**Background**

A service company builds, tours and repairs science exhibits for museums and schools. For a floor show on how heavy snakes creep in a straight line, it needs a snake robot with a sensor head. The robot must move without wheels or a trailing cable, react to visitors and send its view to a screen.

**Goals**

- Creep forward at 0.5 m a minute or more, and turn a right angle within 1 m of travel, on level floors with a friction coefficient of about 0.5.
- Be 2.0 to 2.6 m long, like the animal, and weigh no more than 10 kg.
- Run for 30 minutes on a charge.
- Send colour video; measure distance to 0.7 m ahead and on both sides, and to 1.3 m over at least 160 degrees in front; notice moving people and touch on either side; report its heading.

**Constraints**

- It crawls through an existing arch on the set, 150 mm wide and 130 mm high. Parts that give way to a light touch may fold.
- One person lifts it by the middle.
- The supply is 4.8 V nominal, as in the company's other small exhibits.
- Staff can cut all motors at either end, and a broken control lead must do the same.
- It charges unopened. Any body section can be uncovered without taking its neighbours apart.
- It works indoors, on dry floors.
- One is built a year. Bought parts and materials should cost no more than 4,000 euros.
- The company has a general workshop for metal, wood and plastics, with welding, printing and electronics benches. Its suppliers offer casting, moulding, extrusion, gear cutting, sheet work, springs and circuit boards.

---

**1. What a slow, heavy snake has to bear**

The mass budget is 7.5 kg. Solid plastic sheet for the frames brings the estimate to about 8.5 kg, so I work with 83 N. Three cases size the body:

- Creeping: the motors work against floor friction.
- Turning: the hinges pull the body round without dragging it all sideways.
- Lifting by the middle: half the weight, 41.5 N, acts about 0.56 m from the hand and puts 23 N m on one hinge.

**2. One motor strokes each belly plate**

Each of 22 segments has a belly plate that slides 15 mm fore and aft. One plate in four goes forward while the others grip and push, so a cycle gains 15 × 4/3 = 20 mm. At 41 mm/s a plate returns in 0.37 s. That fits a 0.5 s beat, and four beats give 10 mm/s.

A second motor to lift each plate would add 22 servos of 40 g, or 0.9 kg. That leaves little of the 10 kg and costs money. Instead, the plates slide level and a one-way claw does the gripping.

The first plate also carries head and neck, 15 N; the others are sized for 3.6 N. Their even share is (83 − 15)/21 = 3.2 N, so in the worst beat six plates return under 15 + 5 × 3.2 = 31 N, while 16 hold under 52 N. They hold even where the claws don't bite.

A plate needs its load times floor friction plus 0.8 for its guide. At 0.5 that is 19.5 N on the first, against 27 N lasting, and 4.7 N on the others, against 12 N. The first therefore has a 1 N m servo and the rest have 0.4 N m ones, each with an 18-tooth pinion on an acetal rack.

**3. Springy scales share the floor**

With 22 rigid feet, a few would carry everything. Behind each plate trails an ABS leaf 1.5 mm thick, estimated at 1.4 N/mm, so 3.6 N springs it 2.6 mm. It ends in a 13 degree claw that slides forward and bites backward. The first leaf is 2 mm thick. A wire runner under the plate lands when a 1.5 mm scale is overloaded.

**4. The hinge carries the lift, the servo only steers**

Hanging each segment on its servo's shaft is the simplest joint. But the shaft would take the 23 N m, and the servo's 1.41 N m at stall leaves about 0.47 N m for lasting work. Following a bend asks about 0.5 N m; a quarter turn over 0.8 m is estimated at 1.0.

So a 6 × 1 mm stainless tube runs in two flanged bushes 41.8 mm apart. Lifting puts 23,000/41.8 = 550 N on each, or 550/(6.05 × 5) = 18 MPa over the 5 mm of bore that the frame backs.

The servo stands 28.5 mm behind the hinge. Its 12-tooth steel pinion drives a 45-tooth sector: 1.41 × 3.75 × 0.9 = 4.75 N m at stall, about 1.58 lasting, at 70 degrees a second. The hinge's 60 degrees take 225 of the servo's 270. At stall a tooth sees 4.75/0.0225 = 210 N, so the sector is glass-filled nylon. A slack hinge stops on its frame at 32 degrees.

**5. Twenty-three short segments**

Steering servo, gears, upper lug and rear rib follow one another within a 94 mm pitch. With 23 segments the length from nose to last claw is 10 + 142 + 22 × 94 + 122 = 2,342 mm, near the middle of the range. Three hinges at 30 degrees already make a right angle.

Each frame is a narrow box, mostly of 5 mm PVC: two side plates 31 mm over their outer faces, a deck, hinge lugs, a 3 mm web in front and a rib behind. Aluminium of the same thickness would weigh nearly twice as much. Behind the neck, round covers of 1 mm ABS taper from 53.5 to 49.5 mm radius, so each tucks into the next in a bend.

**6. A head that fits under the arch**

The head hangs from the neck hinge on two walls, its base 19 mm clear of the floor. The 6 mm base is 123 mm wide. The turning range sensor is the highest thing; its lead loop reaches 115 mm.

- Three fixed sensors measure to 0.8 m, ahead and on both flanks.
- The turning one measures to 1.5 m over 180 degrees.
- Two motion sensors are the eyes, and two flex strips are the whiskers.
- The compass sits high under the crown, away from motors.

**7. Power without a tether**

One large pack at an end would send the current of nearly all segments through the nearest hinge, about 6 × 3 = 18 A when crawling. Six packs of four NiMH cells, 4.8 V and 2 Ah, each feed one board for up to four segments. At 3 A that is 40 minutes.

Most leads cross the joints in slack loops near the hinge rod. A five-wire bus carries ground, data, enable, charge and the stop loop. The tail switch and a crown button are in series in that loop, so either of them, or a break in the loop, cuts every servo supply. By the loop alone, a broken data wire would cut none, and a broken enable wire only those behind the break. So the head calls the six servo boards in turn, one every 0.02 s, and falls silent when one doesn't answer, as a board without enable doesn't. Each board cuts its servo supply 0.2 s after the last call, and keeps it off until the stop loop has been opened and closed again. If either wire breaks on the move, all supplies are off within 6 × 0.02 + 0.2 = 0.32 s. At the start the boards wait 3 s for the first call, and no servo gets a pulse until all six have answered. These calls and the timed cut-off aren't in the model yet; they have to be written into the programs of the head board and the servo boards.

**8. Sheet and hobby servos keep one robot affordable**

If half of the 4,000 euros goes to 45 body drives, each may cost 44 euros. That means standard hobby servos, not actuators that report their position. For one robot a year no mould pays, so nearly everything is cut from stock.

**Making**

- PVC frames, plates and head blocks: milled from solid sheet. Notches are 0.1 mm wider than their tenons, with round reliefs for the cutter.
- Skins and scales: ABS, laser-cut flat and formed warm. PVC gives off corrosive fumes under a laser.
- Cover rails: milled ABS. Hangers: milled acetal, one of each pair with rack teeth.
- Sectors: milled from nylon plate and hobbed.
- Rods and hinge tubes: cut to length, the tubes from cold-drawn stock. Runners: bent from wire.
- Bought: servos, pinions, bushes, sensors, packs and fasteners; boards are made to order.

**Assembly and service**

1. Cement each frame square, press in the bushes and ream each pair in line to 6.05 mm.
2. Fit the steering servo and guide rods, then the belly drive and plate, any board or pack, and the rails.
3. Build the head on its base.
4. Pin the segments on from the neck back. Each sector caps its hinge rod.
5. Lay and plug the leads, and check their slack at full bend.
6. Cement the covers to their rails in place; fit hood, face and scanner.

For service, two screws free a cover, and its rails spring off the guide rods with it.

**Check against the brief**

- Speed: 0.6 m a minute worked for a straight body; to be tested. Strokes are shorter behind bends.
- Right angle within 1 m: the angles allow it; torque to be tested. At a friction of 1 a quarter turn is estimated to exceed the hinges' lasting rating.
- Length: met, 2.34 m.
- Mass: about 8.5 kg estimated; to be weighed.
- Arch: met with head and body straight, 123 × 115 mm; the whiskers span 313 mm and fold.
- Run time: 40 minutes worked, less on the pack that also feeds the head; to be tested. At the head's full 1.2 A that pack lasts 2/(3 + 1.2) h = 29 minutes, short of the 30, so it needs AA cells of at least 2.1 Ah unless the head's mean current is shown to stay under 1 A.
- Sensing: distances met by the sensors' ratings, sweep by 180 degrees; video, people, touch and heading to be tested.
- Lifting by the middle: to be tested. The hinge tube sees about 205 MPa, at which annealed stainless can yield, so it must be ordered cold-drawn, a temper that the parts list doesn't name so far. Straighten the robot first, because lifting it bent twists the frames, and never hoist it by one end, where they can yield locally.
- 4.8 V supply: met.
- Stop at either end or by a break in the stop loop: wired in; to be tested. By a broken data or enable wire: 0.32 s worked, through the head's calls and the boards' cut-off; still to be programmed, then tested. The robot mustn't go to a show until both work with each of the two wires broken in turn.
- Charging unopened: provided by the tail socket; to be tested.
- Uncovering one section: two screws, each reached with the next section bent away from it; springing the cover off over a battery pack is to be tested.
- Cost: not costed; bought parts and materials have to be priced against the 4,000 euros before release. Hobby servos, sheet parts and the absence of moulds serve it.

Accepted limits: it creeps forward only, is stiff up and down, has no seals, and its servos go slack without power. The boards can't read the hinge angles.

design.py (build123d, millimetres) builds the pieces and their assembly, and ends with product, the parts list, where each made piece names the folder of its shop programs. Its other words: bodies: what moves as one, the first standing still; joins: how the copies of a body hold; joints: a tree, each at 0 in the pose drawn; stops: copies that meet at the end of a range; couples: gears, screws, belts and cables; cables: drawn only; order: each copy with the way it comes from, and how far; show: about six seconds of the product at work; yearly: how many are made in a year; spec: the ratings, loads, sizes and flows of such a product; drives: what moves each axis. Part 1 of 3:

FILE: design.py
"""Wheel-less snake robot with a sensor head.

A head and 23 segments are hinged about upright steel rods. Each segment has a servo that
bends its front hinge through a pinion and a sector, and, behind the neck, a second servo that
strokes a belly plate by rack and pinion. A springy scale trails from each plate, shares out the
weight, and ends in a claw that slides forward and bites backward. One plate in four slides
forward while the other three grip and push, so a wave of strokes draws the body on, 20 mm a cycle.

Each link has its own frame: x runs toward the tail from the link's front hinge (on the head,
from the nose panel), +y is the animal's right side, z is the height over the ground.
"""

from functools import cache
from math import acos, asin, atan2, cos, degrees, hypot, radians, sin, tan

from build123d import *


# ---------------------------------------------------------------- the chain
SEGMENTS = 23
PITCH = 94
HEAD_LENGTH = 142  # nose panel to the neck's hinge
YAW_LIMIT = 30
YAW_STOP = 32  # a slack hinge ends on its frame, short of the covers and of the servo's own end
BENDS = [8, -12, 2, 6, 29, 4, 8, 6, 19, 27, 29, 20, 16, 5, 13, -26, -29, -29, -28, -20, -21, 0, 2]
GROUP = 4  # segments that share one pack and one servo board

# ---------------------------------------------------------------- stock and fits
BOARD = 5  # what enters a notch is faced to this from the thick board
THICK_BOARD = 6
SKIN = 1
GLUE_GAP = 0.1  # a notch is so much wider than what is cemented into it
RELIEF_R = 1.6  # clears the router's radius out of inside corners
INSIDE_R = 2
ROD_D = 3
SLIP = 0.05  # a rod or dowel slips into a hole so much wider
ROD_SOCKET_D = ROD_D + SLIP
ROD_CHAMFER = 0.4
LEAD_IN = 0.5  # on bores, forks and tooth ends
M3_CLEAR = 3.2
LARGE_PILOT, LARGE_CLEAR = 2, 2.8  # for 2.5 screws for plastics
SMALL_PILOT, SMALL_CLEAR = 1.7, 2.5  # for 2.2 screws for plastics

# ---------------------------------------------------------------- covers
AXIS_Z = 44.5
COVER_FRONT_R, COVER_REAR_R = 53.5, 49.5  # at the two hinges: at full turn each cover tucks into the next with 1.5 to spare
COVER_ARC = 246  # degrees from hem to hem
COVER_FRONT_X, COVER_FRONT_RAKE = 5.5, 11  # at the crown, and the edge's slant
COVER_REAR_X, COVER_REAR_RAKE = PITCH + 1, 4
COVER_REAR_SWEEP_R = 160  # seen from above, the rear edge curves forward toward the flanks
NECK_FRONT_X = 13  # the neck's cover is a plain cylinder, which at full turn tucks into the hood with 1.4 to spare
RAIL_START, NECK_RAIL_START = 24, 27  # a rail is cemented inside each hem, from here to the rib
RAIL_ANGLE = 118  # from the crown
RAIL_SECTION = [(-8.1, -5), (-3, -5), (-1.25, -2.35), (1.25, 2.35), (-3, 5), (-8.1, 5)]  # outward and up from the middle of its land
RAIL_SCREW, RAIL_PILOT_DEPTH = (39.5, 22), 9  # y and z; with these two screws out, the rails spring off their rods with the cover

# ---------------------------------------------------------------- standard hobby servo, 25-tooth spline
SERVO_L, SERVO_W = 40.4, 20
SERVO_UP, SERVO_DOWN = 10, 26.7  # from the underside of the ears
SERVO_AXIS = 10.1  # output from the nearer end
SERVO_MID = SERVO_L / 2 - SERVO_AXIS
SERVO_EARS, SERVO_EAR_T, SERVO_EAR_HOLE = 54.5, 2.5, 4.4
SERVO_HOLES = [(SERVO_MID + x, y) for x in (-49.5 / 2, 49.5 / 2) for y in (-5, 5)]
SERVO_COLLAR_D, SERVO_COLLAR_H = 13, 1.6
SERVO_SPLINE_TOP = 15.4
SERVO_LEAD_Z = 4 - SERVO_DOWN
SERVO_PLAY = 0.5
SERVO_NOTCH_W, SERVO_NOTCH = 5, 2.5  # lets its lead through the window
SPLINE_D, SPLINE_ROOT_D, SPLINE_TEETH = 5.9, 5.4, 25

# ---------------------------------------------------------------- gears
MODULE, PRESSURE_ANGLE, BACKLASH = 1, 20, 0.1
YAW_TEETH, BELLY_TEETH = 12, 18  # stock gears for the servos' spline
SECTOR_TEETH, SECTOR_SPAN = 45, 11  # the sector keeps 11 of its 45 teeth
SECTOR_ADDENDUM = 0.75 * MODULE  # its tips are shortened to clear the roots of so small a pinion
GEAR_W = 8
GEAR_LIFT = 12  # from the servo's ears to the gears
PINION_SOCKET = SERVO_SPLINE_TOP - GEAR_LIFT
BELLY_PINION_R = MODULE * BELLY_TEETH / 2
YAW_RATIO = SECTOR_TEETH / YAW_TEETH
YAW_SERVO_X = MODULE * (YAW_TEETH + SECTOR_TEETH) / 2
SECTOR_ROOT_R, SECTOR_TIP_R = MODULE * (SECTOR_TEETH / 2 - 1.25), MODULE * SECTOR_TEETH / 2 + SECTOR_ADDENDUM
SECTOR_DOWEL, DOWEL_L = (-14, 0), 16  # carries the steering torque
SECTOR_SCREWS = [(SECTOR_DOWEL[0], y) for y in (-6, 6)]
SECTOR_RECESS_D, SECTOR_RECESS = 5.2, 2.5
SECTOR_WAIST, SECTOR_BEVEL = [(-19.5, 6), (-16.5, 10.5), (2, 10.5), (22, 20.5)], 2.5  # its flanks and the tops of its teeth clear the covers
SECTOR_SOCKET = 4.3  # caps the hinge pin and the dowel

# ---------------------------------------------------------------- segment frame
SPINE_IN = 10.5  # inner face of a side plate
SPINE_OUT = SPINE_IN + BOARD
SIDE_START, SIDE_END = 8, PITCH - 8
SIDE_FRONT_Z, SIDE_REAR_Z = 16.2, 13  # the lower edge follows the belly plate
DECK_TOP = 70.5
DECK_LOW = DECK_TOP - BOARD
DECK_END, DECK_CRADLE = PITCH - 9, 0.4  # it is hollowed round the next deck's nose
# Lifted by its middle, the body puts 23 N m on one hinge: 550 N on each bush, 18 MPa in its bore and 9 MPa round its eye
HINGE_D, HINGE_WALL, HINGE_ROD_L = 6, 1, 69  # the tube is bought centreless-ground to h9
HINGE_SOCKET_D, HINGE_SOCKET = HINGE_D + SLIP, 6
LUG_R, LUG_L, LUG_TONGUE = 10, 18, 5  # the tongue sets the side plates apart and centres the bore
BUSH_OD, BUSH_L, BUSH_FLANGE_D, BUSH_FLANGE_T = 8, 6, 12, 1
BUSH_OVERSIZE = 0.06  # as sold, for its H7 seat
BUSH_BORE = HINGE_D + SLIP  # pressing closes the bores, so each pair is then reamed in line to this, H7
THRUST_GAP = BUSH_FLANGE_T + 0.2
REAR_LUG_Z, REAR_LUG_T = 16.5, 7
REAR_LUG_TOP = REAR_LUG_Z + REAR_LUG_T
REAR_LUG_R = SIDE_START  # so at the stop its flank lies flat on the end of the next segment's side plate
STOP_CORNER = tuple(Vector(-SIDE_START, SPINE_OUT).rotate(Axis.Z, -YAW_STOP))[:2]  # where that flank ends
FRONT_LUG_Z = REAR_LUG_TOP + THRUST_GAP
HINGE_ROD_Z = REAR_LUG_TOP - HINGE_SOCKET
RIB_X = 78
RIB_SEAT_Z, RIB_ARCH_Z, RIB_FOOT_Z, RIB_OPENING = 55.5, 50, 17.5, 70
RIB_NOTCH_W, RIB_NOTCH = 18, 3
TENON_X, TENON_TOP = 70, 75  # the side plates' tenons rise through the deck and locate the riser
RISER_R, RISER_STEP_X = 8, 11
WING_START, WING_END, WING_Y = 35, 49, 40
TIE_X, TIE_W, TIE_T = 42, 3.6, 1.1
TIE_SLOT_L, TIE_SLOT_W = 7.5, 3.2
HARNESS_TIE_W, HARNESS_TIE_T = 2.5, 1
HARNESS = (17, 24.5, 80.6)  # the bundle of leads on the wing: y from, y to, top
LEAD_WINDOW = (12, 21.5, 35, 52)  # x from, x to, z from, z to
WEB_T, WEB_EAR_Z = 3, DECK_LOW - 5  # a web closes the frame's front; its ears lie in rebates of the side plates
WEB_WINDOW = (-7.5, 7.5, 36.5, 49.5)  # y from, y to, z from, z to; lets the pack's plug through
BELLY_SERVO_X, BELLY_SERVO_Z = 40, 33
WINDOW_RELIEF_R, WINDOW_RELIEF_IN = 4, 3  # the upper corners of its window are rounded out, for they carry the twist

# ---------------------------------------------------------------- belly
PLATE_END, PLATE_Z, BELLY_TILT = 78, 6.25, 2.5  # the plate's rear lower edge, and its slope
STROKE, OVERRUN = 15, 0.5  # level; the servo turns back before the slots end
GAIT = 4  # one plate in so many slides forward at a time
PLATE_L, PLATE_W, PLATE_CORNER_R = 53, 98, 3
PLATE_X = -PLATE_L / 2
PLATE_WINDOWS, PLATE_WINDOW_L = [(-36, -24), (-12.5, 24.5)], 41  # y from and to
PLATE_SCREWS = [(PLATE_X + x, y) for x in (-18, 18) for y in (-41.5, 41.5)]
PLATE_SCREW_HOLE, PLATE_SCREW_HEAD, PLATE_SCREW_SINK = 3.6, 5.6, 1
SLEEVE_D, SLEEVE_HEAD_D, SLEEVE_L = 3.5, 5.5, 4.5  # the nuts are sunk flush in the scale, so nothing catches on a lip
PLATE_SINK_D = PLATE_SCREW_HEAD + 2 * PLATE_SCREW_SINK
RUNNER_D, RUNNER_INSET, RUNNER_BEND_R = 2.4, 1.6, 4
RUNNER_GROOVE_D, RUNNER_GROOVE_DEPTH = 2.5, 0.7
RUNNER_X, RUNNER_Y = PLATE_X - PLATE_L / 2 + RUNNER_INSET, PLATE_W / 2 - RUNNER_INSET
RUNNER_LEG, RUNNER_Z = 51, RUNNER_GROOVE_DEPTH - RUNNER_D / 2
# The scales are drawn as they carry the body: 3.6 N springs one 2.6 at 1.4 N/mm, and the runner lands only after 4.5 more
SCALE_SEAT, SCALE_W, SCALE_T, SCALE_CORNER_R = 49.5, 91, 1.5, 14
FIRST_SCALE_T = 2  # it carries head and neck too, 15 N at 3.2 N/mm
SCALE_ROOT, SCALE_BEND_R, SCALE_SET = 1, 16, 3.5  # at its root it is bent so many degrees further than it sits
SCALE_TIP_X = 122  # where the scale meets the ground, under the next plate
CLAW_L, CLAW_SLOPE = 7.5, 13  # a ramp going forward, a biting edge going back
GUIDE_RODS = [(x, 18.8) for x in (31, 66)]  # x and z
GUIDE_SLOT_W = 3.1
HANGER_START, HANGER_END, HANGER_GROOVE = 27, 85, 1.5
HANGER_PLAY = 0.3
HANGER_SCREW_X, HANGER_PILOT_DEPTH = -22, 7.5
HANGER_HEAD_HOLE, HANGER_HEAD_SINK = 5, 1  # the screw's head lies within plate and scale
GUIDE_SPACER_L = 12
PLAIN_HANGER_Y = -SPINE_OUT - HANGER_PLAY - BOARD / 2
RACK_HANGER_Y = SPINE_OUT + GUIDE_SPACER_L + HANGER_PLAY + BOARD / 2
GUIDE_ROD_L, GUIDE_ROD_PLAY = 79, 0.1  # its ends stop in the rails
RACK_GAPS = range(-2, 8)

# ---------------------------------------------------------------- packs and boards
CELL_D, PACK_L = 14.5, 51  # four AA cells in a square
PACK_X = 22.5
PACK_Y, PACK_Z = -SPINE_OUT - TIE_T - 0.3 - CELL_D, DECK_LOW - CELL_D
PCB_T, PCB_SPACER, PCB_HOLE, PCB_CORNER_R = 1.6, 3, 3.2, 1
SERVO_PCB_OUTLINE = [(21.5, 24), (77.8, 24), (77.8, 64), (21.5, 64)]  # x and z in the segment
SERVO_PCB_HOLES = [(BELLY_SERVO_X + x, BELLY_SERVO_Z + y) for x, y in SERVO_HOLES if y < 0] + [(26, 60), (74.5, 60)]
SERVO_PLUG_X, SERVO_PLUG_Z, SERVO_PLUG_STEP = 50, 49, 3.6
SERVO_PCB_PLUGS = {"pack": (29, 43), "head": (36.5, 60), "bus in": (49, 60), "bus out": (63.5, 60)}
PIN_PITCH, FINE_PITCH, HEADER_PITCH, PACK_PITCH = 2, 1.5, 2.54, 5  # JST PH plugs, JST ZH plugs, servo plugs, and XT30
FINE_PLUGS = ["left whisker", "right whisker", "buttons"]  # they carry no supply, and fit no socket that does
HEAD_PCB_X, HEAD_PCB_L, HEAD_PCB_W = 68, 66, 60
HEAD_PCB_HOLES = [(x, y) for x in (-29, 29) for y in (-26, 26)]
HEAD_PCB_PLUGS = {
    "nose": (-28.5, -12), "camera": (-28.5, 0), "scanner servo": (-28.5, 14), "scanner": (1, -14),
    "right whisker": (-19, 25.5), "right eye": (-8, 25.5), "right flank": (4, 25.5), "radio": (17, 25.5),
    "left whisker": (-19, -25.5), "left eye": (-8, -25.5), "left flank": (4, -25.5), "video": (17, -25.5),
    "bus": (28.5, 15), "compass": (28.5, 3), "buttons": (28.5, -8), "supply": (28.5, -17),
}
TAIL_PANEL_T, TAIL_PANEL_R, TAIL_PANEL_Z = 3, 48, 24
TAIL_SWITCH, TAIL_SOCKET = (26, 74), (-26, 74)  # y and z
TAIL_SWITCH_HOLE, TAIL_SOCKET_HOLE = 6.2, 8.2

# ---------------------------------------------------------------- head
BASE_Z = 19
BASE_TOP = BASE_Z + THICK_BOARD
BASE_NOSE_X, BASE_WIDEST, BASE_END = -10, (112, 61.5), 132
BASE_HEEL = (136.5, 58.5)
BASE_COLLAR = [(BASE_HEEL[0], 52), (BASE_END, 46), (BASE_END, 0)]  # its rear edge clears the neck's cover
NOSE_W, NOSE_BEND_Z, NOSE_BEND_R, NOSE_SLOPE, NOSE_SLOPE_L = 51, 46, 18, 33, 24.5
EAR_Y, EAR_LEAN, EAR_FOLD, EAR_BEND_R = 28.2, 15, 26, 8  # the ears fold back on to the cheeks
EAR_OUTLINE = [(NOSE_W / 2, 0), (NOSE_W / 2, 1.5), (31.5, 9), (33.5, 19), (30, 23.5), (22, NOSE_SLOPE_L)]  # across, and up the slope
EAR_SCREW = (5.5, 17.5)  # out from the fold, and along it
WASHER_D, WASHER_T = 6, 0.5
CAMERA_Z, CAMERA_HOLE_D, CAMERA_HOLE_TILT = 54.5, 15, 19
PANEL_SCREW_HOLE = 2.7
CHEEK_X, CHEEK_Y, CHEEK_SPLAY, CHEEK_L = 12.5, 35.3, 18, 75  # its front edge, and its angle in plan
CHEEK_TOP, CHEEK_R, CHEEK_BEND_R = (45.5, 63), 26.3, 12
CHEEK_FRONT = [(0, BASE_Z), (0, 52), (-3, 66), (2.5, 75.5)]  # along the cheek, and high
CHEEK_SCREWS = [(4, BASE_Z + 3), (71.5, BASE_Z + 3)]
EYE, EYE_D, EYE_SCREW_PITCH = (46.5, 64), 24, 32
EYE_RING_START, EYE_RING_END, EYE_RING_Z = 26, 67, 48
BROW_DEPTH, BROW_SLIT_ANGLE = 31, 2
HOOD_START, HOOD_END = 67, BASE_HEEL[0]
HOOD_FRONT, HOOD_REAR = (58, 94), (57.5, 99)  # half width and crown
HOOD_SPLAY = degrees(atan2(HOOD_FRONT[0] - HOOD_REAR[0], HOOD_END - HOOD_START))
HOOD_LAP = 2.5  # under the brow
HOOD_NOTCH, HOOD_NOTCH_W = 4.5, 8  # takes the scanner's lead out of its sweep
HOOD_SEAM, HOOD_SEAM_Z = 2, 45  # the gap behind a cheek, and how high it runs upright
CROWN_X, CROWN_SLOT_L, CROWN_SLOT_W, CROWN_BUTTON_Y = 99, 11, 37, 13
FLANK_SENSOR_X = 114
FOREHEAD_TOP = 76
FOREHEAD_OUTLINE = [(17.5, 19), (26.5, 33.5), (33, 37), (42, 32), (46, 26), (66, 22)]
FOREHEAD_GROOVE = 1.5
BULKHEAD_X, BULKHEAD_W, BULKHEAD_FOOT_W, BULKHEAD_SHOULDER = 26, 54, 70, 54
BULKHEAD_WINDOW = (-19, 19, 35, 47)
BULKHEAD_SCREWS = [(BULKHEAD_X + BOARD / 2, y) for y in (-27, 27)]  # from below: it lifts out with camera and scanner
BULKHEAD_PILOT_DEPTH = 8
CAMERA_SCREW_PITCH = 16
WALL_START, WALL_HORN, WALL_LOW = 105, 114, 13
WALL_TOE, WALL_JAW = 70, (62, 16)  # its toe lies in a slot of the base, its jaw under it
BASE_NOTCH_X = 110
WALL_END, WALL_SHOULDER = HEAD_LENGTH - SIDE_START, HEAD_LENGTH - PITCH + RIB_X
BRIDGE_START, BRIDGE_W, BRIDGE_TOP, BUTTON_HOLE = 72, 38, 83, 7.2
POST_W, POST_H, POST_SINK = 7, 12, 3
SENSOR_W, SENSOR_H, SENSOR_HOLES, SENSOR_EAR_T = 29.5, 13, 37, 1.5  # infrared range sensors
SENSOR_Z = BASE_TOP + SENSOR_H / 2
SENSOR_PLAY = 0.4
WHISKER_ROOT, WHISKER_SWEEP = (12.5, 30.5, 37), 9
WHISKER_L, WHISKER_W, WHISKER_T, WHISKER_TAB = 112, 6.4, 0.5, 5
SOCKET_T, SOCKET_H, SOCKET_IN, SOCKET_OUT = 4, 8, -4, 11
CLAMP_L, CLAMP_W, CLAMP_T, CLAMP_HOLES = 19, 5.5, 1.5, 13
WHISKER_POST_H, WHISKER_POST_T = 22, 12
SCANNER_X, SCANNER_LIMIT, SCANNER_CLEAR_R = 40, 90, 28
MICRO_L, MICRO_W, MICRO_AXIS, MICRO_UP, MICRO_DOWN = 22.8, 12.2, 6.1, 6.8, 15.9  # micro servo, 21-tooth spline
MICRO_MID = MICRO_L / 2 - MICRO_AXIS
MICRO_EARS, MICRO_HOLES = 32.3, [(MICRO_MID + x, 0) for x in (-27.8 / 2, 27.8 / 2)]
MICRO_EAR_HOLE, MICRO_PILOT = 2, 1.6  # for 2 mm screws for plastics
MICRO_COLLAR_D, MICRO_COLLAR_H = 11.6, 4
MICRO_SPLINE_D, MICRO_ROOT_D, MICRO_TEETH, MICRO_SPLINE_TOP = 4.8, 4.4, 21, 13.8
MICRO_Z = FOREHEAD_TOP - BOARD - SERVO_EAR_T
FOOT_Z, FOOT_T = 80.5, 8
FOOT_OUTLINE = [(-8, 11), (4.5, 23), (10.5, 23)]
FOOT_HOLE, FOOT_RECESS_D, FOOT_RECESS = 2.2, 5, 3.5
HORN_HUB_D, HORN_H, HORN_L, HORN_W, HORN_T = 7, 3.7, 26, 4, 1.5  # the servo's own horn, let into the foot
MICRO_SOCKET = 2.5
HORN_Z = MICRO_Z + MICRO_SPLINE_TOP - MICRO_SOCKET
HORN_BED = HORN_Z + HORN_H - FOOT_Z
UPRIGHT_X, UPRIGHT_W, UPRIGHT_H = 4.5, 46, 13
SCANNER_SENSOR_Z = FOOT_Z + FOOT_T + 7
PLUG_GRIP = 0.02

# ---------------------------------------------------------------- frames of reference
X, Y, Z = Vector(1, 0, 0), Vector(0, 1, 0), Vector(0, 0, 1)
LOW = (Align.CENTER, Align.CENTER, Align.MIN)
HIGH = (Align.CENTER, Align.CENTER, Align.MAX)
FLIP = Rot(180, 0, 0)

LINK = [Location(), Pos(HEAD_LENGTH, 0, 0) * Rot(0, 0, BENDS[0])]  # the head is link 0
for bend in BENDS[1:]:
    LINK.append(LINK[-1] * Pos(PITCH, 0, 0) * Rot(0, 0, bend))
REAR_HINGE = [link * Pos(PITCH if k else HEAD_LENGTH, 0, 0) for k, link in enumerate(LINK)]
BODY = range(1, SEGMENTS + 1)
CRAWLERS = range(2, SEGMENTS + 1)  # the neck has no belly plate
LEADER, FOLLOWERS = CRAWLERS[:1], CRAWLERS[1:]
WITH_PACK = range(2, SEGMENTS + 1, GROUP)
WITH_PCB = range(3, SEGMENTS + 1, GROUP)
WITH_TIES = range(3, SEGMENTS + 1, 2)


def facing(origin, normal, x_dir):
    """The place of a part whose z axis points along normal."""
    return Location(Plane(origin, x_dir=x_dir, z_dir=normal))


def upright(y):
    """The place of a plate drawn in x and z, with its right face at y."""
    return Location(Plane.XZ.offset(-y))


def across(x):
    """The place of a plate drawn in y and z, with its front face at x."""
    return Location(Plane.YZ.offset(x))


def cover_radius(x, front_r=COVER_FRONT_R, rear_r=COVER_REAR_R):
    return front_r + (rear_r - front_r) * x / PITCH


RIB_R = cover_radius(RIB_X + BOARD) - SKIN
NECK_R = RIB_R + SKIN
BODY_CONE, NECK_CONE = (COVER_FRONT_R, COVER_REAR_R), (NECK_R, NECK_R)
YAW_SERVO = Pos(YAW_SERVO_X, 0, DECK_TOP)
BELLY_SERVO = facing((BELLY_SERVO_X, SPINE_OUT, BELLY_SERVO_Z), Y, X)
BELLY = Pos(PLATE_END, 0, PLATE_Z) * Rot(0, BELLY_TILT, 0)
RACK = Pos(BELLY_SERVO_X, BELLY_SERVO_Z - BELLY_PINION_R)  # pitch point, in x and z
SERVO_PCB = upright(-SPINE_OUT - PCB_SPACER)
HEAD_PCB = Pos(HEAD_PCB_X, 0, BASE_TOP + PCB_SPACER)
MICRO = Pos(SCANNER_X, 0, MICRO_Z) * Rot(0, 0, -90)
SCANNER = Pos(SCANNER_X, 0, 0)
SIDES = (-1, 1)  # left, right


def rail_place(side, cone):
    """Inside a cover at the rib: x runs back along the cover's slant, and z is up."""
    out = Vector(0, side * sin(radians(RAIL_ANGLE)), cos(radians(RAIL_ANGLE)))
    along = X + out * (cone[1] - cone[0]) / PITCH
    return facing(Vector(RIB_X, 0, AXIS_Z) + out * (cover_radius(RIB_X, *cone) - SKIN - GLUE_GAP / 2), along.cross(Z.cross(along)), along)


def rail_screw_place(side):
    return facing((RIB_X + BOARD, side * RAIL_SCREW[0], RAIL_SCREW[1]), X, Y)


def cheek_point(side, along, z, out=0):
    """A point on a cheek: so far from its front edge, so high, and so far outside it."""
    a = radians(CHEEK_SPLAY)
    return Vector(CHEEK_X + along * cos(a) - out * sin(a), side * (CHEEK_Y + along * sin(a) + out * cos(a)), z)


def on_cheek(side, along, z, out=0):
    here = cheek_point(side, along, z, out)
    return facing(here, cheek_point(side, along, z, out + 1) - here, (cheek_point(side, along + 1, z, out) - here) * -side)


LEFT_CHEEK = Plane(on_cheek(-1, 0, 0))  # x along the cheek, y up, z outward
SLOPE_UP = Vector(sin(radians(NOSE_SLOPE)), 0, cos(radians(NOSE_SLOPE)))
SLOPE_OUT = Vector(-SLOPE_UP.Z, 0, SLOPE_UP.X)
SLOPE_START = Vector(NOSE_BEND_R, 0, NOSE_BEND_Z) + SLOPE_OUT * NOSE_BEND_R


def ear_fold(side):
    """The fold of an ear of the nose panel: its foot, its direction, and the way out along the ear, with the ear's normal."""
    lean, fold = radians(EAR_LEAN), radians(EAR_FOLD)
    along, outward = SLOPE_UP * cos(lean) - Y * side * sin(lean), Y * side * cos(lean) + SLOPE_UP * sin(lean)
    return SLOPE_START + Y * side * EAR_Y, along, outward * cos(fold) - SLOPE_OUT * sin(fold), SLOPE_OUT * cos(fold) + outward * sin(fold)


def ear_screw_place(side):
    foot, along, outward, normal = ear_fold(side)
    return facing(foot + outward * EAR_SCREW[0] + along * EAR_SCREW[1], normal, outward)


def cheek_fold():
    """The slanted fold of the left cheek, whose flap lies under the nose panel's ear: foot, direction, the ways along wall and flap, and angle."""
    foot, _, _, normal = ear_fold(-1)
    wall = LEFT_CHEEK.z_dir
    along = normal.cross(wall).normalized()
    rise = ((foot - LEFT_CHEEK.origin).dot(normal) - SKIN) / normal.Z
    return LEFT_CHEEK.origin + Z * rise, along, along.cross(wall), normal.cross(along), wall.get_angle(normal)


def sensor_place(side):
    """A fixed range sensor: z looks out, y is up, the ears lie against the inside of the skin. Side 0 is the nose."""
    if not side:
        return facing((SKIN, 0, SENSOR_Z), -X, -Y)
    out = Vector(sin(radians(HOOD_SPLAY)), side * cos(radians(HOOD_SPLAY)), 0)
    half = HOOD_FRONT[0] - (FLANK_SENSOR_X - HOOD_START) * tan(radians(HOOD_SPLAY))
    return facing(Vector(FLANK_SENSOR_X, side * half, SENSOR_Z) - out * SKIN, out, Z.cross(out))


def whisker_place(side):
    """x runs out along the whisker, z forward from the face of its post."""
    x, y, z = WHISKER_ROOT
    a = radians(WHISKER_SWEEP)
    return facing((x, side * y, z), (-cos(a), -side * sin(a), 0), (-sin(a), side * cos(a), 0))


SENSOR_EARS = [(0, -1), (0, 1), (-1, -1), (1, 1), (-1, 1), (1, -1)]  # sensor and ear: four on posts, two with nuts
POSTS = [sensor_place(side) * Pos(ear * SENSOR_HOLES / 2, 0, -SENSOR_EAR_T - BOARD) for side, ear in SENSOR_EARS[:4]]
WHISKER_POSTS = [facing((whisker_place(side) * Pos(0, 0, -WHISKER_POST_T)).position, Plane(whisker_place(side)).z_dir, Plane(whisker_place(side)).x_dir * -side) for side in SIDES]
SCANNER_SENSOR = SCANNER * facing((UPRIGHT_X, 0, SCANNER_SENSOR_Z), -X, -Y)


# ---------------------------------------------------------------- sketches that several pieces use
def mirrored(half):
    """An outline from its half on the +y side."""
    return [*half, *[(x, -y) for x, y in reversed(half)]]


def box_sketch(x0, x1, y0, y1, radius=0):
    with BuildSketch(mode=Mode.PRIVATE) as sketch:
        with Locations(((x0 + x1) / 2, (y0 + y1) / 2)):
            RectangleRounded(x1 - x0, y1 - y0, radius) if radius else Rectangle(x1 - x0, y1 - y0)
    return sketch.sketch


def reliefs(*corners):
    """Round reliefs at inside corners; each corner comes with the diagonal that points into the open."""
    with BuildSketch(mode=Mode.PRIVATE) as sketch:
        with Locations([(x + dx * RELIEF_R * 0.65, y + dy * RELIEF_R * 0.65) for x, y, dx, dy in corners]):
            Circle(RELIEF_R)
    return sketch.sketch


def mortise(x0, x1, y0, y1):
    """A notch or mortise with its play for cement and its four reliefs."""
    x0, x1, y0, y1 = x0 - GLUE_GAP / 2, x1 + GLUE_GAP / 2, y0 - GLUE_GAP / 2, y1 + GLUE_GAP / 2
    return box_sketch(x0, x1, y0, y1) + reliefs((x0, y0, 1, 1), (x1, y0, -1, 1), (x0, y1, 1, -1), (x1, y1, -1, -1))


def servo_window():
    """A standard servo's window, about its output, with the notch for its lead."""
    end = -SERVO_AXIS - SERVO_PLAY / 2
    return (box_sketch(end, end + SERVO_L + SERVO_PLAY, -(SERVO_W + SERVO_PLAY) / 2, (SERVO_W + SERVO_PLAY) / 2, RELIEF_R)
            + box_sketch(end - SERVO_NOTCH, 0, -SERVO_NOTCH_W / 2, SERVO_NOTCH_W / 2, INSIDE_R))


def nose_path(radius, corner=(SIDE_START, SPINE_OUT)):
    """The round nose of a hinge at the origin, and its two flanks as far as the corners."""
    x, y = corner
    touch = atan2(y, x) + acos(radius / hypot(x, y))
    with BuildLine(mode=Mode.PRIVATE) as path:
        flank = Line((x, -y), (radius * cos(touch), -radius * sin(touch)))
        nose = ThreePointArc(flank @ 1, (-radius, 0), (radius * cos(touch), radius * sin(touch)))
        Line(nose @ 1, (x, y))
    return path.wire()


def tongue(half, radius=LUG_R, ears=()):
    """A plate that ends in the nose of a hinge; half is the rest of its outline, and ears are corners ahead of it."""
    half = [*ears, (SIDE_START, SPINE_OUT), *half]
    with BuildSketch(mode=Mode.PRIVATE) as sketch:
        with BuildLine():
            add(nose_path(radius, half[0]))
            Polyline(mirrored(half))
        make_face()
    return sketch.sketch


def shouldered(shoulder_x, end_x, radius, ears=()):
    """A hinge plate whose tail lies between the side plates, and whose shoulders stop against them."""
    inner = SPINE_IN - GLUE_GAP / 2
    return (tongue([(shoulder_x, SPINE_OUT), (shoulder_x, inner), (end_x, inner)], radius, ears)
            - reliefs(*[(shoulder_x, side * inner, 1, side) for side in SIDES]))


def nose_edges(plate, z, corner_x=SIDE_START):
    return plate.edges().filter_by_position(Axis.Z, z - 0.01, z + 0.01).filter_by(lambda edge: edge.bounding_box().max.X < corner_x + 0.01)


def serration(outer_d, root_d, teeth):
    return [Vector((root_d if k % 2 else outer_d) / 2, 0).rotate(Axis.Z, 180 * k / teeth) for k in range(2 * teeth)]


def gear_teeth(teeth, numbers, addendum=MODULE):
    """Involute teeth that reach in to half the root radius; tooth 0 lies on +x."""
    pitch_r = MODULE * teeth / 2
    base_r, tip_r, root_r = pitch_r * cos(radians(PRESSURE_ANGLE)), pitch_r + addendum, pitch_r - 1.25 * MODULE
    involute = lambda r: degrees(tan(acos(min(base_r / r, 1))) - acos(min(base_r / r, 1)))
    half = lambda r: 90 / teeth - degrees(BACKLASH / 2 / pitch_r) + involute(pitch_r) - involute(r)
    with BuildSketch(mode=Mode.PRIVATE) as tooth:
        with BuildLine():
            left, right = ([Vector(r, 0).rotate(Axis.Z, way * half(r)) for r in (base_r, pitch_r, tip_r)] for way in (1, -1))
            ThreePointArc(left)
            ThreePointArc(right)
            Line(left[2], right[2])
            Polyline(left[0], left[0] * (root_r / 2 / base_r), right[0] * (root_r / 2 / base_r), right[0])
        make_face()
    return [Rot(0, 0, 360 * k / teeth) * tooth.sketch for k in numbers]


def holes(places, diameter):
    """Through holes in the part that is being built."""
    with Locations(*places):
        Hole(diameter / 2)


def led_in(place, diameter, depth=None):
    """A bore with its lead-in, against the z axis of its place."""
    with Locations(place):
        CounterSinkHole(diameter / 2, diameter / 2 + LEAD_IN, depth, counter_sink_angle=90)


def turned(profile, mode=Mode.ADD):
    """Revolves an outline in radius and height about z, into the part that is being built."""
    revolve(Plane.XZ * polygon(profile), axis=Axis.Z, mode=mode)


def tooth_bevel(tip_r, z, rise):
    """Chamfers the ends of the teeth that lie at z."""
    turned([(tip_r - abs(rise), z), (tip_r + abs(rise), z), (tip_r + abs(rise), z + 2 * rise)], Mode.SUBTRACT)


def thickened(faces, inside, depth=SKIN):
    """Sheet with square-cut edges, laid on the side of the faces that looks toward the point inside."""
    shell = Shell(faces)
    face = shell.faces().sort_by(SortBy.AREA)[-1]
    spot = face.position_at(0.5, 0.5)
    return Solid.thicken(shell, depth if face.normal_at(spot).dot(inside - spot) > 0 else -depth)


def fold_surface(foot, along, before, after, radius, reach=120):
    """Two flats that meet in a rounded fold through foot."""
    start = foot - along * reach
    with BuildLine(mode=Mode.PRIVATE) as section:
        FilletPolyline(start + before * reach, start, start + after * reach, radius=radius)
    return Shell.extrude(section.wire(), along * 2 * reach)


def prism(sketch, plane, reach=60):
    return extrude(plane * sketch, amount=reach, both=True, mode=Mode.PRIVATE)


def polygon(points):
    with BuildSketch(mode=Mode.PRIVATE) as sketch:
        Polygon(points, align=None)
    return sketch.sketch


def drill_at(places, diameter, depth=3 * SKIN):
    """Short holes through a skin, each along its place's z axis."""
    with Locations(list(places)):
        Cylinder(diameter / 2, 2 * depth, mode=Mode.SUBTRACT)


# ---------------------------------------------------------------- segment frame
def make_side_plate():
    with BuildPart() as plate:
        with BuildSketch():
            Polygon((SIDE_START, SIDE_FRONT_Z), (SIDE_END, SIDE_REAR_Z), (SIDE_END, DECK_LOW), (RIB_X, DECK_LOW), (RIB_X, TENON_TOP),
                    (TENON_X, TENON_TOP), (TENON_X, DECK_LOW), (SIDE_START, DECK_LOW), align=None)
            add(reliefs((TENON_X, DECK_LOW, -1, 1)), mode=Mode.SUBTRACT)
            add(mortise(0, LUG_L, FRONT_LUG_Z, FRONT_LUG_Z + BOARD), mode=Mode.SUBTRACT)
            add(mortise(PITCH - LUG_L, PITCH, REAR_LUG_Z, REAR_LUG_TOP), mode=Mode.SUBTRACT)
            add(mortise(RIB_X, RIB_X + BOARD, RIB_SEAT_Z, 2 * DECK_TOP), mode=Mode.SUBTRACT)
            add(mortise(0, SIDE_START + WEB_T, WEB_EAR_Z, 2 * DECK_TOP), mode=Mode.SUBTRACT)
            with Locations((BELLY_SERVO_X, BELLY_SERVO_Z)):
                add(servo_window(), mode=Mode.SUBTRACT)
                with Locations([(SERVO_MID + side * (SERVO_L / 2 - WINDOW_RELIEF_IN), SERVO_W / 2 - WINDOW_RELIEF_IN) for side in SIDES]):
                    Circle(WINDOW_RELIEF_R, mode=Mode.SUBTRACT)
            add(box_sketch(*LEAD_WINDOW, 3), mode=Mode.SUBTRACT)
        extrude(amount=BOARD)
        holes([(BELLY_SERVO_X + x, BELLY_SERVO_Z + y) for x, y in SERVO_HOLES] + SERVO_PCB_HOLES[2:], LARGE_PILOT)
        holes(GUIDE_RODS, ROD_SOCKET_D)
    return plate.part


def make_frame_web():
    """Keeps the frame square when the body is twisted, as it is when lifted out of a bend."""
    inner, low, top = SPINE_IN - GLUE_GAP / 2, FRONT_LUG_Z + BOARD + GLUE_GAP / 2, DECK_LOW - GLUE_GAP / 2
    with BuildPart() as web:
        with BuildSketch() as outline:
            add(box_sketch(-inner, inner, low, top))
            add(box_sketch(-SPINE_OUT, SPINE_OUT, WEB_EAR_Z, top))
            chamfer(outline.vertices().group_by(Axis.Y)[0], LEAD_IN)
            add(reliefs(*[(side * inner, WEB_EAR_Z, side, -1) for side in SIDES]), mode=Mode.SUBTRACT)
            add(box_sketch(*WEB_WINDOW, 3), mode=Mode.SUBTRACT)
        extrude(amount=WEB_T)
    return web.part


def make_deck():
    half = [(WING_START, SPINE_OUT), (WING_START + 2, WING_Y), (WING_END - 2, WING_Y), (WING_END, SPINE_OUT), (DECK_END, SPINE_OUT)]
    with BuildPart() as deck:
        with BuildSketch() as outline:
            add(tongue(half))
            fillet(outline.vertices().filter_by_position(Axis.X, WING_START, WING_END), INSIDE_R)
            with Locations((PITCH, 0)):
                Circle(LUG_R + DECK_CRADLE, mode=Mode.SUBTRACT)
            for y in (-SPINE_IN - 2 * BOARD, SPINE_IN):
                add(mortise(TENON_X, RIB_X, y, y + 2 * BOARD), mode=Mode.SUBTRACT)
            with Locations((YAW_SERVO_X, 0)):
                add(servo_window(), mode=Mode.SUBTRACT)
            with Locations([(TIE_X, side * (SPINE_OUT + TIE_SLOT_W / 2)) for side in SIDES]):
                SlotOverall(TIE_SLOT_L, TIE_SLOT_W, mode=Mode.SUBTRACT)
        extrude(amount=BOARD)
        led_in(Pos(0, 0, BOARD), BUSH_OD)
        holes([(YAW_SERVO_X + x, y) for x, y in SERVO_HOLES] + [(PITCH + x, y) for x, y in SECTOR_SCREWS], LARGE_PILOT)
    return deck.part


def lug_sketch(radius=LUG_R, ears=()):
    return shouldered(LUG_L, LUG_L + LUG_TONGUE, radius, ears)


def make_front_lug():
    """Drawn underside up."""
    with BuildPart() as lug:
        extrude(lug_sketch(), amount=BOARD, dir=Z)
        led_in(Pos(0, 0, BOARD), BUSH_OD)
    return lug.part


def make_rear_lug():
    """Its two flanks are the hinge's end stops."""
    with BuildPart() as lug:
        extrude(lug_sketch(REAR_LUG_R, [STOP_CORNER]), amount=REAR_LUG_T, dir=Z)
        chamfer(nose_edges(lug, REAR_LUG_T, STOP_CORNER[0]), LEAD_IN)
        led_in(Pos(0, 0, REAR_LUG_T), HINGE_SOCKET_D, HINGE_SOCKET)
    return lug.part


def make_riser():
    """The upper lug, which also lifts the sector to the pinion."""
    with BuildPart() as riser:
        extrude(shouldered(PITCH - RIB_X, PITCH - TENON_X, RISER_R), amount=GEAR_LIFT, dir=Z)
        with Locations((RISER_STEP_X, 0, 0)):  # room for the bush's flange
            Box(PITCH, PITCH, THRUST_GAP, align=(Align.MAX, Align.CENTER, Align.MIN), mode=Mode.SUBTRACT)
        chamfer(nose_edges(riser, THRUST_GAP), LEAD_IN)
        led_in(Pos(0, 0, GEAR_LIFT), HINGE_SOCKET_D)
        led_in(Pos(-SECTOR_DOWEL[0], 0, GEAR_LIFT), ROD_SOCKET_D)
        holes([(-x, y) for x, y in SECTOR_SCREWS], LARGE_PILOT)
    return riser.part


def make_rib():
    """Straddles the side plates, and carries the rails and the cover's rear end."""
    with BuildPart() as rib:
        with BuildSketch():
            with Locations((0, AXIS_Z)):
                Circle(RIB_R)
            add(box_sketch(-PITCH, PITCH, RIB_FOOT_Z, DECK_LOW), mode=Mode.INTERSECT)
            add(box_sketch(-RIB_OPENING / 2, RIB_OPENING / 2, 0, RIB_ARCH_Z, 4), mode=Mode.SUBTRACT)
            add(mortise(-SPINE_OUT, SPINE_OUT, 0, RIB_SEAT_Z - GLUE_GAP / 2), mode=Mode.SUBTRACT)
            with Locations((0, DECK_LOW)):  # room for the tips of the sector screws
                RectangleRounded(RIB_NOTCH_W, 2 * RIB_NOTCH, INSIDE_R, mode=Mode.SUBTRACT)
        extrude(amount=BOARD)
        holes([(side * RAIL_SCREW[0], RAIL_SCREW[1]) for side in SIDES], SMALL_CLEAR)
    return rib.part


def make_tail_panel():
    with BuildPart() as panel:
        with BuildSketch():
            with Locations((0, AXIS_Z)):
                Circle(TAIL_PANEL_R)
            add(box_sketch(-PITCH, PITCH, TAIL_PANEL_Z, 2 * PITCH), mode=Mode.INTERSECT)
        extrude(amount=TAIL_PANEL_T)
        holes([TAIL_SWITCH], TAIL_SWITCH_HOLE)
        holes([TAIL_SOCKET], TAIL_SOCKET_HOLE)
    return panel.part


def make_hinge_rod():
    with BuildPart() as tube:
        Cylinder(HINGE_D / 2, HINGE_ROD_L, align=LOW)
        chamfer(tube.edges().filter_by(GeomType.CIRCLE), ROD_CHAMFER)
        holes([(0, 0)], HINGE_D - 2 * HINGE_WALL)
    return tube.part


def rod(length, lead_in=ROD_CHAMFER):
    with BuildPart() as pin:
        Cylinder(ROD_D / 2, length, align=LOW)
        chamfer(pin.edges().filter_by(GeomType.CIRCLE), lead_in)
    return pin.part


def make_guide_rod():
    return rod(GUIDE_ROD_L)


# ---------------------------------------------------------------- covers and their rails
def cover(cone, front_x):
    """A cone of thin sheet, open below, with both ends raked back from the crown."""
    front_r, rear_r = cone
    start, end = -5, PITCH + 5
    near, far = (cover_radius(x, front_r, rear_r) for x in (start, end))
    with BuildPart() as shell:
        with BuildSketch(Pos(0, 0, AXIS_Z) * Rot(90 - COVER_ARC / 2, 0, 0) * Plane.XY):
            Polygon((start, near), (start, near - SKIN), (end, far - SKIN), (end, far), align=None)
        revolve(axis=Axis((0, 0, AXIS_Z), X), revolution_arc=COVER_ARC)
        split(bisect_by=Plane((front_x, 0, AXIS_Z + front_r), z_dir=(1, 0, tan(radians(COVER_FRONT_RAKE)))))
        with Locations(Pos(COVER_REAR_X, 0, AXIS_Z + rear_r) * Rot(0, COVER_REAR_RAKE, 0) * Pos(-COVER_REAR_SWEEP_R, 0) * Rot(0, 0, 180)):
            Cylinder(COVER_REAR_SWEEP_R, 4 * PITCH, mode=Mode.INTERSECT)
    return shell.part


def make_cover():
    return cover(BODY_CONE, COVER_FRONT_X)


def make_neck_cover():
    return cover(NECK_CONE, NECK_FRONT_X)


def rail_holes(side, cone):
    """Each hole of a rail: its mouth, with z pointing out of it, its diameter and its depth."""
    inward = rail_place(side, cone).inverse()
    yield inward * rail_screw_place(side) * Pos(0, 0, -BOARD), SMALL_PILOT, RAIL_PILOT_DEPTH
    for x, z in GUIDE_RODS:
        yield inward * facing((x, side * RIB_OPENING / 2, z), -Y * side, X), ROD_SOCKET_D, (GUIDE_ROD_L - RIB_OPENING) / 2 + GUIDE_ROD_PLAY


def rail(side, cone, start):
    """A bevelled strip that caps the guide rods, butts on the rib and carries the cover's hem."""
    with BuildPart() as strip:
        with BuildSketch(Plane.YZ.offset(start - RIB_X)):
            Polygon([(side * y, z) for y, z in RAIL_SECTION[::side]], align=None)
        extrude(amount=PITCH, dir=X)
        split(bisect_by=Plane(rail_place(side, cone).inverse() * across(RIB_X)), keep=Keep.BOTTOM)
        for mouth, diameter, depth in rail_holes(side, cone):
            drill_at([mouth], diameter, depth)
    return strip.part


def make_left_rail():
    return rail(-1, BODY_CONE, RAIL_START)


def make_right_rail():
    return rail(1, BODY_CONE, RAIL_START)


def make_left_neck_rail():
    return rail(-1, NECK_CONE, NECK_RAIL_START)


def make_right_neck_rail():
    return rail(1, NECK_CONE, NECK_RAIL_START)


# ---------------------------------------------------------------- sector
def sector_hub():
    return Circle(SECTOR_ROOT_R, mode=Mode.PRIVATE) & polygon(mirrored(SECTOR_WAIST)[::-1])

def make_sector():
    hub = sector_hub()
    with BuildPart() as sector:
        with BuildSketch():
            add(hub)
            add(gear_teeth(SECTOR_TEETH, range(-(SECTOR_SPAN // 2), SECTOR_SPAN // 2 + 1), SECTOR_ADDENDUM))
        extrude(amount=GEAR_W)
        tooth_bevel(SECTOR_TIP_R, 0, LEAD_IN)
        tooth_bevel(SECTOR_TIP_R, GEAR_W, -SECTOR_BEVEL)
        led_in(FLIP, HINGE_SOCKET_D, SECTOR_SOCKET)
        led_in(Pos(SECTOR_DOWEL) * FLIP, ROD_SOCKET_D, SECTOR_SOCKET)
        with Locations([(x, y, GEAR_W) for x, y in SECTOR_SCREWS]):
            CounterBoreHole(LARGE_CLEAR / 2, SECTOR_RECESS_D / 2, SECTOR_RECESS)
    return sector.part


# ---------------------------------------------------------------- belly
def runner_path(z, leg):
    with BuildLine(Plane.XY.offset(z), mode=Mode.PRIVATE) as path:
        FilletPolyline(mirrored([(RUNNER_X + leg, RUNNER_Y), (RUNNER_X, RUNNER_Y)]), radius=RUNNER_BEND_R)
    return path.wire()


def wire_along(path, diameter):
    with BuildPart(mode=Mode.PRIVATE) as wire:
        with BuildSketch(Plane(path @ 0, z_dir=path % 0)):
            Circle(diameter / 2)
        sweep(path=path)
    return wire.part


GROOVE_PATH = runner_path(RUNNER_GROOVE_DEPTH - RUNNER_GROOVE_D / 2, PLATE_L)
HANGER_SCREWS = [(HANGER_SCREW_X, y) for y in (PLAIN_HANGER_Y, RACK_HANGER_Y)]


def hanger_grooves():
    reach, half = PLATE_L / 2 + 3, (BOARD + GLUE_GAP) / 2
    return [box_sketch(PLATE_X - reach, PLATE_X + reach, y - half, y + half, INSIDE_R) for y in (PLAIN_HANGER_Y, RACK_HANGER_Y)]


def make_belly_plate():
    with BuildPart() as plate:
        with BuildSketch():
            with Locations((PLATE_X, 0)):
                RectangleRounded(PLATE_L, PLATE_W, PLATE_CORNER_R)
            for window in PLATE_WINDOWS:
                add(box_sketch(PLATE_X - PLATE_WINDOW_L / 2, PLATE_X + PLATE_WINDOW_L / 2, *window, 4), mode=Mode.SUBTRACT)
        extrude(amount=THICK_BOARD)
        with BuildSketch(Plane.XY.offset(THICK_BOARD)):
            add(hanger_grooves())
        extrude(amount=-HANGER_GROOVE, mode=Mode.SUBTRACT)
        add(wire_along(GROOVE_PATH, RUNNER_GROOVE_D), mode=Mode.SUBTRACT)
        with Locations([(x, y, THICK_BOARD) for x, y in PLATE_SCREWS]):
            CounterSinkHole(PLATE_SCREW_HOLE / 2, PLATE_SINK_D / 2, counter_sink_angle=90)
        with Locations([Pos(at) * FLIP for at in HANGER_SCREWS]):
            CounterBoreHole(SMALL_CLEAR / 2, HANGER_HEAD_HOLE / 2, HANGER_HEAD_SINK)
    return plate.part


def make_runner():
    """Guards the plate's lower edge, and lands as a long, flat ramp when the scale is overloaded."""
    with BuildPart() as runner:
        add(wire_along(runner_path(RUNNER_Z, RUNNER_LEG), RUNNER_D))
        chamfer(runner.faces().filter_by(GeomType.PLANE).edges(), ROD_CHAMFER)
    return runner.part


def scale_line(thickness):
    """A scale's upper face from the side: its front edge, its root, its knee, and its claw, whose lower edge meets the ground."""
    slope = radians(CLAW_SLOPE)
    claw = Vector(SCALE_TIP_X + thickness * sin(slope), 0, thickness * cos(slope))
    knee = claw + Vector(-cos(slope), 0, sin(slope)) * CLAW_L
    return [X * -SCALE_SEAT, X * SCALE_ROOT, *(Plane(BELLY).to_local_coords(point) for point in (knee, claw))]


def scale_blank(thickness):
    """As it is cut and bent, before it is drilled."""
    line = scale_line(thickness)
    with BuildLine(mode=Mode.PRIVATE) as profile:
        FilletPolyline([point - Y * SCALE_W for point in line], radius=SCALE_BEND_R + thickness)
    with BuildSketch(mode=Mode.PRIVATE) as outline:
        add(box_sketch(line[0].X, line[-1].X, -SCALE_W / 2, SCALE_W / 2))
        fillet(outline.vertices().group_by(Axis.X)[-1], SCALE_CORNER_R)
        fillet(outline.vertices().group_by(Axis.X)[0], PLATE_CORNER_R)
    surface = Shell.extrude(profile.wire(), Y * 2 * SCALE_W) & prism(outline.sketch, Plane.XY)
    with BuildPart(mode=Mode.PRIVATE) as blank:
        add(thickened(surface.faces(), -Z * PITCH, thickness))
        holes(HANGER_SCREWS, HANGER_HEAD_HOLE)
    return blank.part


def sleeve_places(thickness):
    return [Pos(x, y, -thickness) for x, y in PLATE_SCREWS]


def belly_scale(thickness):
    with BuildPart() as leaf:
        add(scale_blank(thickness))
        with Locations([place * FLIP for place in sleeve_places(thickness)]):
            CounterSinkHole(PLATE_SCREW_HOLE / 2, SLEEVE_HEAD_D / 2, counter_sink_angle=90)
    return leaf.part


def make_belly_scale():
    return belly_scale(SCALE_T)


def make_first_scale():
    return belly_scale(FIRST_SCALE_T)


HANGER_SEAT = THICK_BOARD - HANGER_GROOVE
HANGER_PILOT = upright(BOARD / 2).inverse() * BELLY * Pos(HANGER_SCREW_X, 0, HANGER_SEAT)


@cache
def hanger(top):
    """Slides on the two guide rods, which stop it just past the stroke. top: its upper edge over the rack's pitch line."""
    seat = lambda x: PLATE_Z + (PLATE_END - x) * tan(radians(BELLY_TILT)) + HANGER_SEAT / cos(radians(BELLY_TILT))
    with BuildPart(mode=Mode.PRIVATE) as blank:
        with BuildSketch():
            Polygon((HANGER_START, seat(HANGER_START)), (HANGER_END, seat(HANGER_END)), (HANGER_END, BELLY_SERVO_Z), (HANGER_START, BELLY_SERVO_Z), align=None)
            with Locations(RACK * Pos(0, top)):
                Rectangle(2 * PITCH, PITCH, align=(Align.CENTER, Align.MIN), mode=Mode.SUBTRACT)
            with Locations([(x + STROKE / 2, z) for x, z in GUIDE_RODS]):
                SlotOverall(STROKE + 2 * OVERRUN + GUIDE_SLOT_W, GUIDE_SLOT_W, mode=Mode.SUBTRACT)
        extrude(amount=BOARD)
        drill_at([HANGER_PILOT], SMALL_PILOT, HANGER_PILOT_DEPTH)
    return blank.part


def make_plain_hanger():
    with BuildPart() as plain:
        add(hanger(-MODULE))
    return plain.part


RACK_STEP = radians(180) * MODULE


def make_rack_hanger():
    width = lambda y: (RACK_STEP / 2 + BACKLASH) / 2 + y * tan(radians(PRESSURE_ANGLE))
    low, high = -1.25 * MODULE, 1.2 * MODULE
    with BuildPart() as rack:
        add(hanger(MODULE))
        with BuildSketch():
            with Locations([RACK * Pos(k * RACK_STEP, 0) for k in RACK_GAPS]):
                Polygon((-width(low), low), (width(low), low), (width(high), high), (-width(high), high), align=None)
        extrude(amount=BOARD, mode=Mode.SUBTRACT)
    return rack.part


# ---------------------------------------------------------------- head: skin
HEAD_MIDDLE = Vector(80, 0, 50)


def sensor_notch(side):
    """The notch and the two screw holes that a range sensor takes in the skin being built."""
    with Locations(sensor_place(side) * Pos(0, -SENSOR_H / 2)):
        Box(SENSOR_W + SENSOR_PLAY, 2 * SENSOR_H + SENSOR_PLAY, 6 * SKIN, mode=Mode.SUBTRACT)
    drill_at([sensor_place(side) * Pos(ear * SENSOR_HOLES / 2, 0) for ear in SIDES], M3_CLEAR)


def make_nose_panel():
    foot, along, outward, _ = ear_fold(1)
    with BuildLine(mode=Mode.PRIVATE) as profile:
        Line((0, 0, BASE_TOP), (0, 0, NOSE_BEND_Z))
        TangentArc((0, 0, NOSE_BEND_Z), SLOPE_START, tangent=Z)
    slope = Plane(SLOPE_START, x_dir=Y, z_dir=-SLOPE_OUT)
    brim = fold_surface(foot, along, along.cross(SLOPE_OUT), outward, EAR_BEND_R) & prism(polygon([(0, 0), *EAR_OUTLINE, (0, NOSE_SLOPE_L)]), slope)
    with BuildPart() as nose:
        add(thickened(Shell.extrude(profile.wire(), Y * NOSE_W / 2).faces(), HEAD_MIDDLE))
        add(thickened(brim.faces(), HEAD_MIDDLE))
        mirror(about=Plane.XZ)
        sensor_notch(0)
        drill_at([Pos(2, 0, CAMERA_Z) * Rot(0, 90 + CAMERA_HOLE_TILT, 0)], CAMERA_HOLE_D, 10)
        drill_at([ear_screw_place(side) for side in SIDES], PANEL_SCREW_HOLE)
    return nose.part


EYE_SCREWS = [(EYE[0] + way * EYE_SCREW_PITCH / 2, EYE[1]) for way in SIDES]


@cache
def make_left_cheek():
    foot, along, down, inward, _ = cheek_fold()
    middle, corner, heel = Vector(CHEEK_TOP), Vector(CHEEK_FRONT[-1]), Vector(CHEEK_L, BASE_Z)
    touch = lambda p, way: middle + (p - middle).normalized().rotate(Axis.Z, way * degrees(acos(CHEEK_R / (p - middle).length))) * CHEEK_R
    with BuildSketch(mode=Mode.PRIVATE) as outline:
        with BuildLine():
            Polyline(touch(heel, 1), heel, *CHEEK_FRONT, touch(corner, -1))
            ThreePointArc(touch(corner, -1), middle + Y * CHEEK_R, touch(heel, 1))
        make_face()
    surface = fold_surface(foot, along, down, inward, CHEEK_BEND_R) & prism(outline.sketch, LEFT_CHEEK)
    with BuildPart() as cheek:
        add(thickened(surface.faces(), HEAD_MIDDLE))
        drill_at([on_cheek(-1, *EYE)], EYE_D)
        drill_at([on_cheek(-1, *at) for at in EYE_SCREWS] + [ear_screw_place(-1)], PANEL_SCREW_HOLE)
        drill_at([on_cheek(-1, *at) for at in CHEEK_SCREWS], LARGE_CLEAR)
    return cheek.part


def make_right_cheek():
    with BuildPart() as cheek:
        add(mirror(make_left_cheek(), Plane.XZ, mode=Mode.PRIVATE))
    return cheek.part


def hood_form(grow=0):
    """The hood's outside as a solid: an arch on upright flanks, rising and narrowing to the rear."""
    with BuildPart(mode=Mode.PRIVATE) as form:
        for x, (half, crown) in ((HOOD_START - 4 * grow, HOOD_FRONT), (HOOD_END, HOOD_REAR)):
            with BuildSketch(Plane.YZ.offset(x)):
                with BuildLine():
                    w, spring = half + grow, crown - half
                    Polyline((-w, spring), (-w, BASE_TOP), (w, BASE_TOP), (w, spring))
                    ThreePointArc((w, spring), (0, crown + grow), (-w, spring))
                make_face()
        loft(ruled=True)
    return form.part


def make_hood():
    faces = [f for f in hood_form().faces() if f.normal_at().Z > -0.5 and abs(f.normal_at().X) < 0.5]
    along, z = CHEEK_TOP
    with BuildSketch(mode=Mode.PRIVATE) as cheek_room:
        with Locations(CHEEK_TOP):
            Circle(CHEEK_R - HOOD_LAP)
        Polygon((0, 0), (CHEEK_L + HOOD_SEAM, 0), (CHEEK_L + HOOD_SEAM, HOOD_SEAM_Z), (along + CHEEK_R - HOOD_LAP - 1, z), (0, z), align=None)
    left = prism(cheek_room.sketch, LEFT_CHEEK, 45)
    crown_slot = prism(box_sketch(-CROWN_SLOT_L / 2, CROWN_SLOT_L / 2, -CROWN_SLOT_W / 2, CROWN_SLOT_W / 2), Plane((CROWN_X, 0, HOOD_REAR[1])), 20)
    lead_notch = prism(box_sketch(-HOOD_NOTCH, HOOD_NOTCH, -HOOD_NOTCH_W / 2, HOOD_NOTCH_W / 2, INSIDE_R), Plane((HOOD_START, 0, HOOD_FRONT[1])), 20)
    surface = Shell(faces) - left - left.mirror(Plane.XZ) - crown_slot - lead_notch
    with BuildPart() as hood:
        add(thickened(surface.faces(), HEAD_MIDDLE))
        for side in SIDES:
            sensor_notch(side)
    return hood.part


@cache
def make_left_brow():
    """Arches from the forehead over the eye ring, and runs out on the hood."""
    along, z = CHEEK_TOP
    r = CHEEK_R - SKIN
    start = degrees(acos((FOREHEAD_TOP + GLUE_GAP - z) / r))
    with BuildLine(LEFT_CHEEK, mode=Mode.PRIVATE) as arch:
        CenterArc(CHEEK_TOP, r, 0, 90 + start)
    surface = Shell.extrude(arch.wire(), LEFT_CHEEK.z_dir * -BROW_DEPTH)
    slit = LEFT_CHEEK.location * Pos(along + r, z, -SKIN - 0.2) * Rot(0, -BROW_SLIT_ANGLE, 0) * Solid.make_box(200, 200, 20, Plane((-100, -100, 0)))
    sweep_room = Solid.make_cylinder(SCANNER_CLEAR_R, 200, Plane((SCANNER_X, 0, 0)))
    surface = surface - slit - sweep_room - hood_form(GLUE_GAP)
    with BuildPart() as brow:
        add(thickened([surface.faces().sort_by(SortBy.AREA)[-1]], cheek_point(-1, along, z), -SKIN))
    return brow.part


def make_right_brow():
    with BuildPart() as brow:
        add(mirror(make_left_brow(), Plane.XZ, mode=Mode.PRIVATE))
    return brow.part


# ---------------------------------------------------------------- head: boards and blocks
BASE_PILOTS = [Pos(0, 0, -BASE_Z) * on_cheek(side, *at, -SKIN) for side in SIDES for at in CHEEK_SCREWS]
BASE_PILOT_DEPTH = 10


def bulkhead_seat(width):
    return mortise(BULKHEAD_X, BULKHEAD_X + BOARD, -width / 2, width / 2)


def base_seats():
    """The pockets in the head base that the bulkhead and the sensor posts stand in."""
    yield bulkhead_seat(BULKHEAD_FOOT_W)
    for place in POSTS:
        middle, way = (place * Pos(0, 0, BOARD / 2)).position, Plane(place).x_dir
        yield Pos(middle.X, middle.Y) * Rot(0, 0, degrees(atan2(way.Y, way.X))) * mortise(-POST_W / 2, POST_W / 2, -BOARD / 2, BOARD / 2)
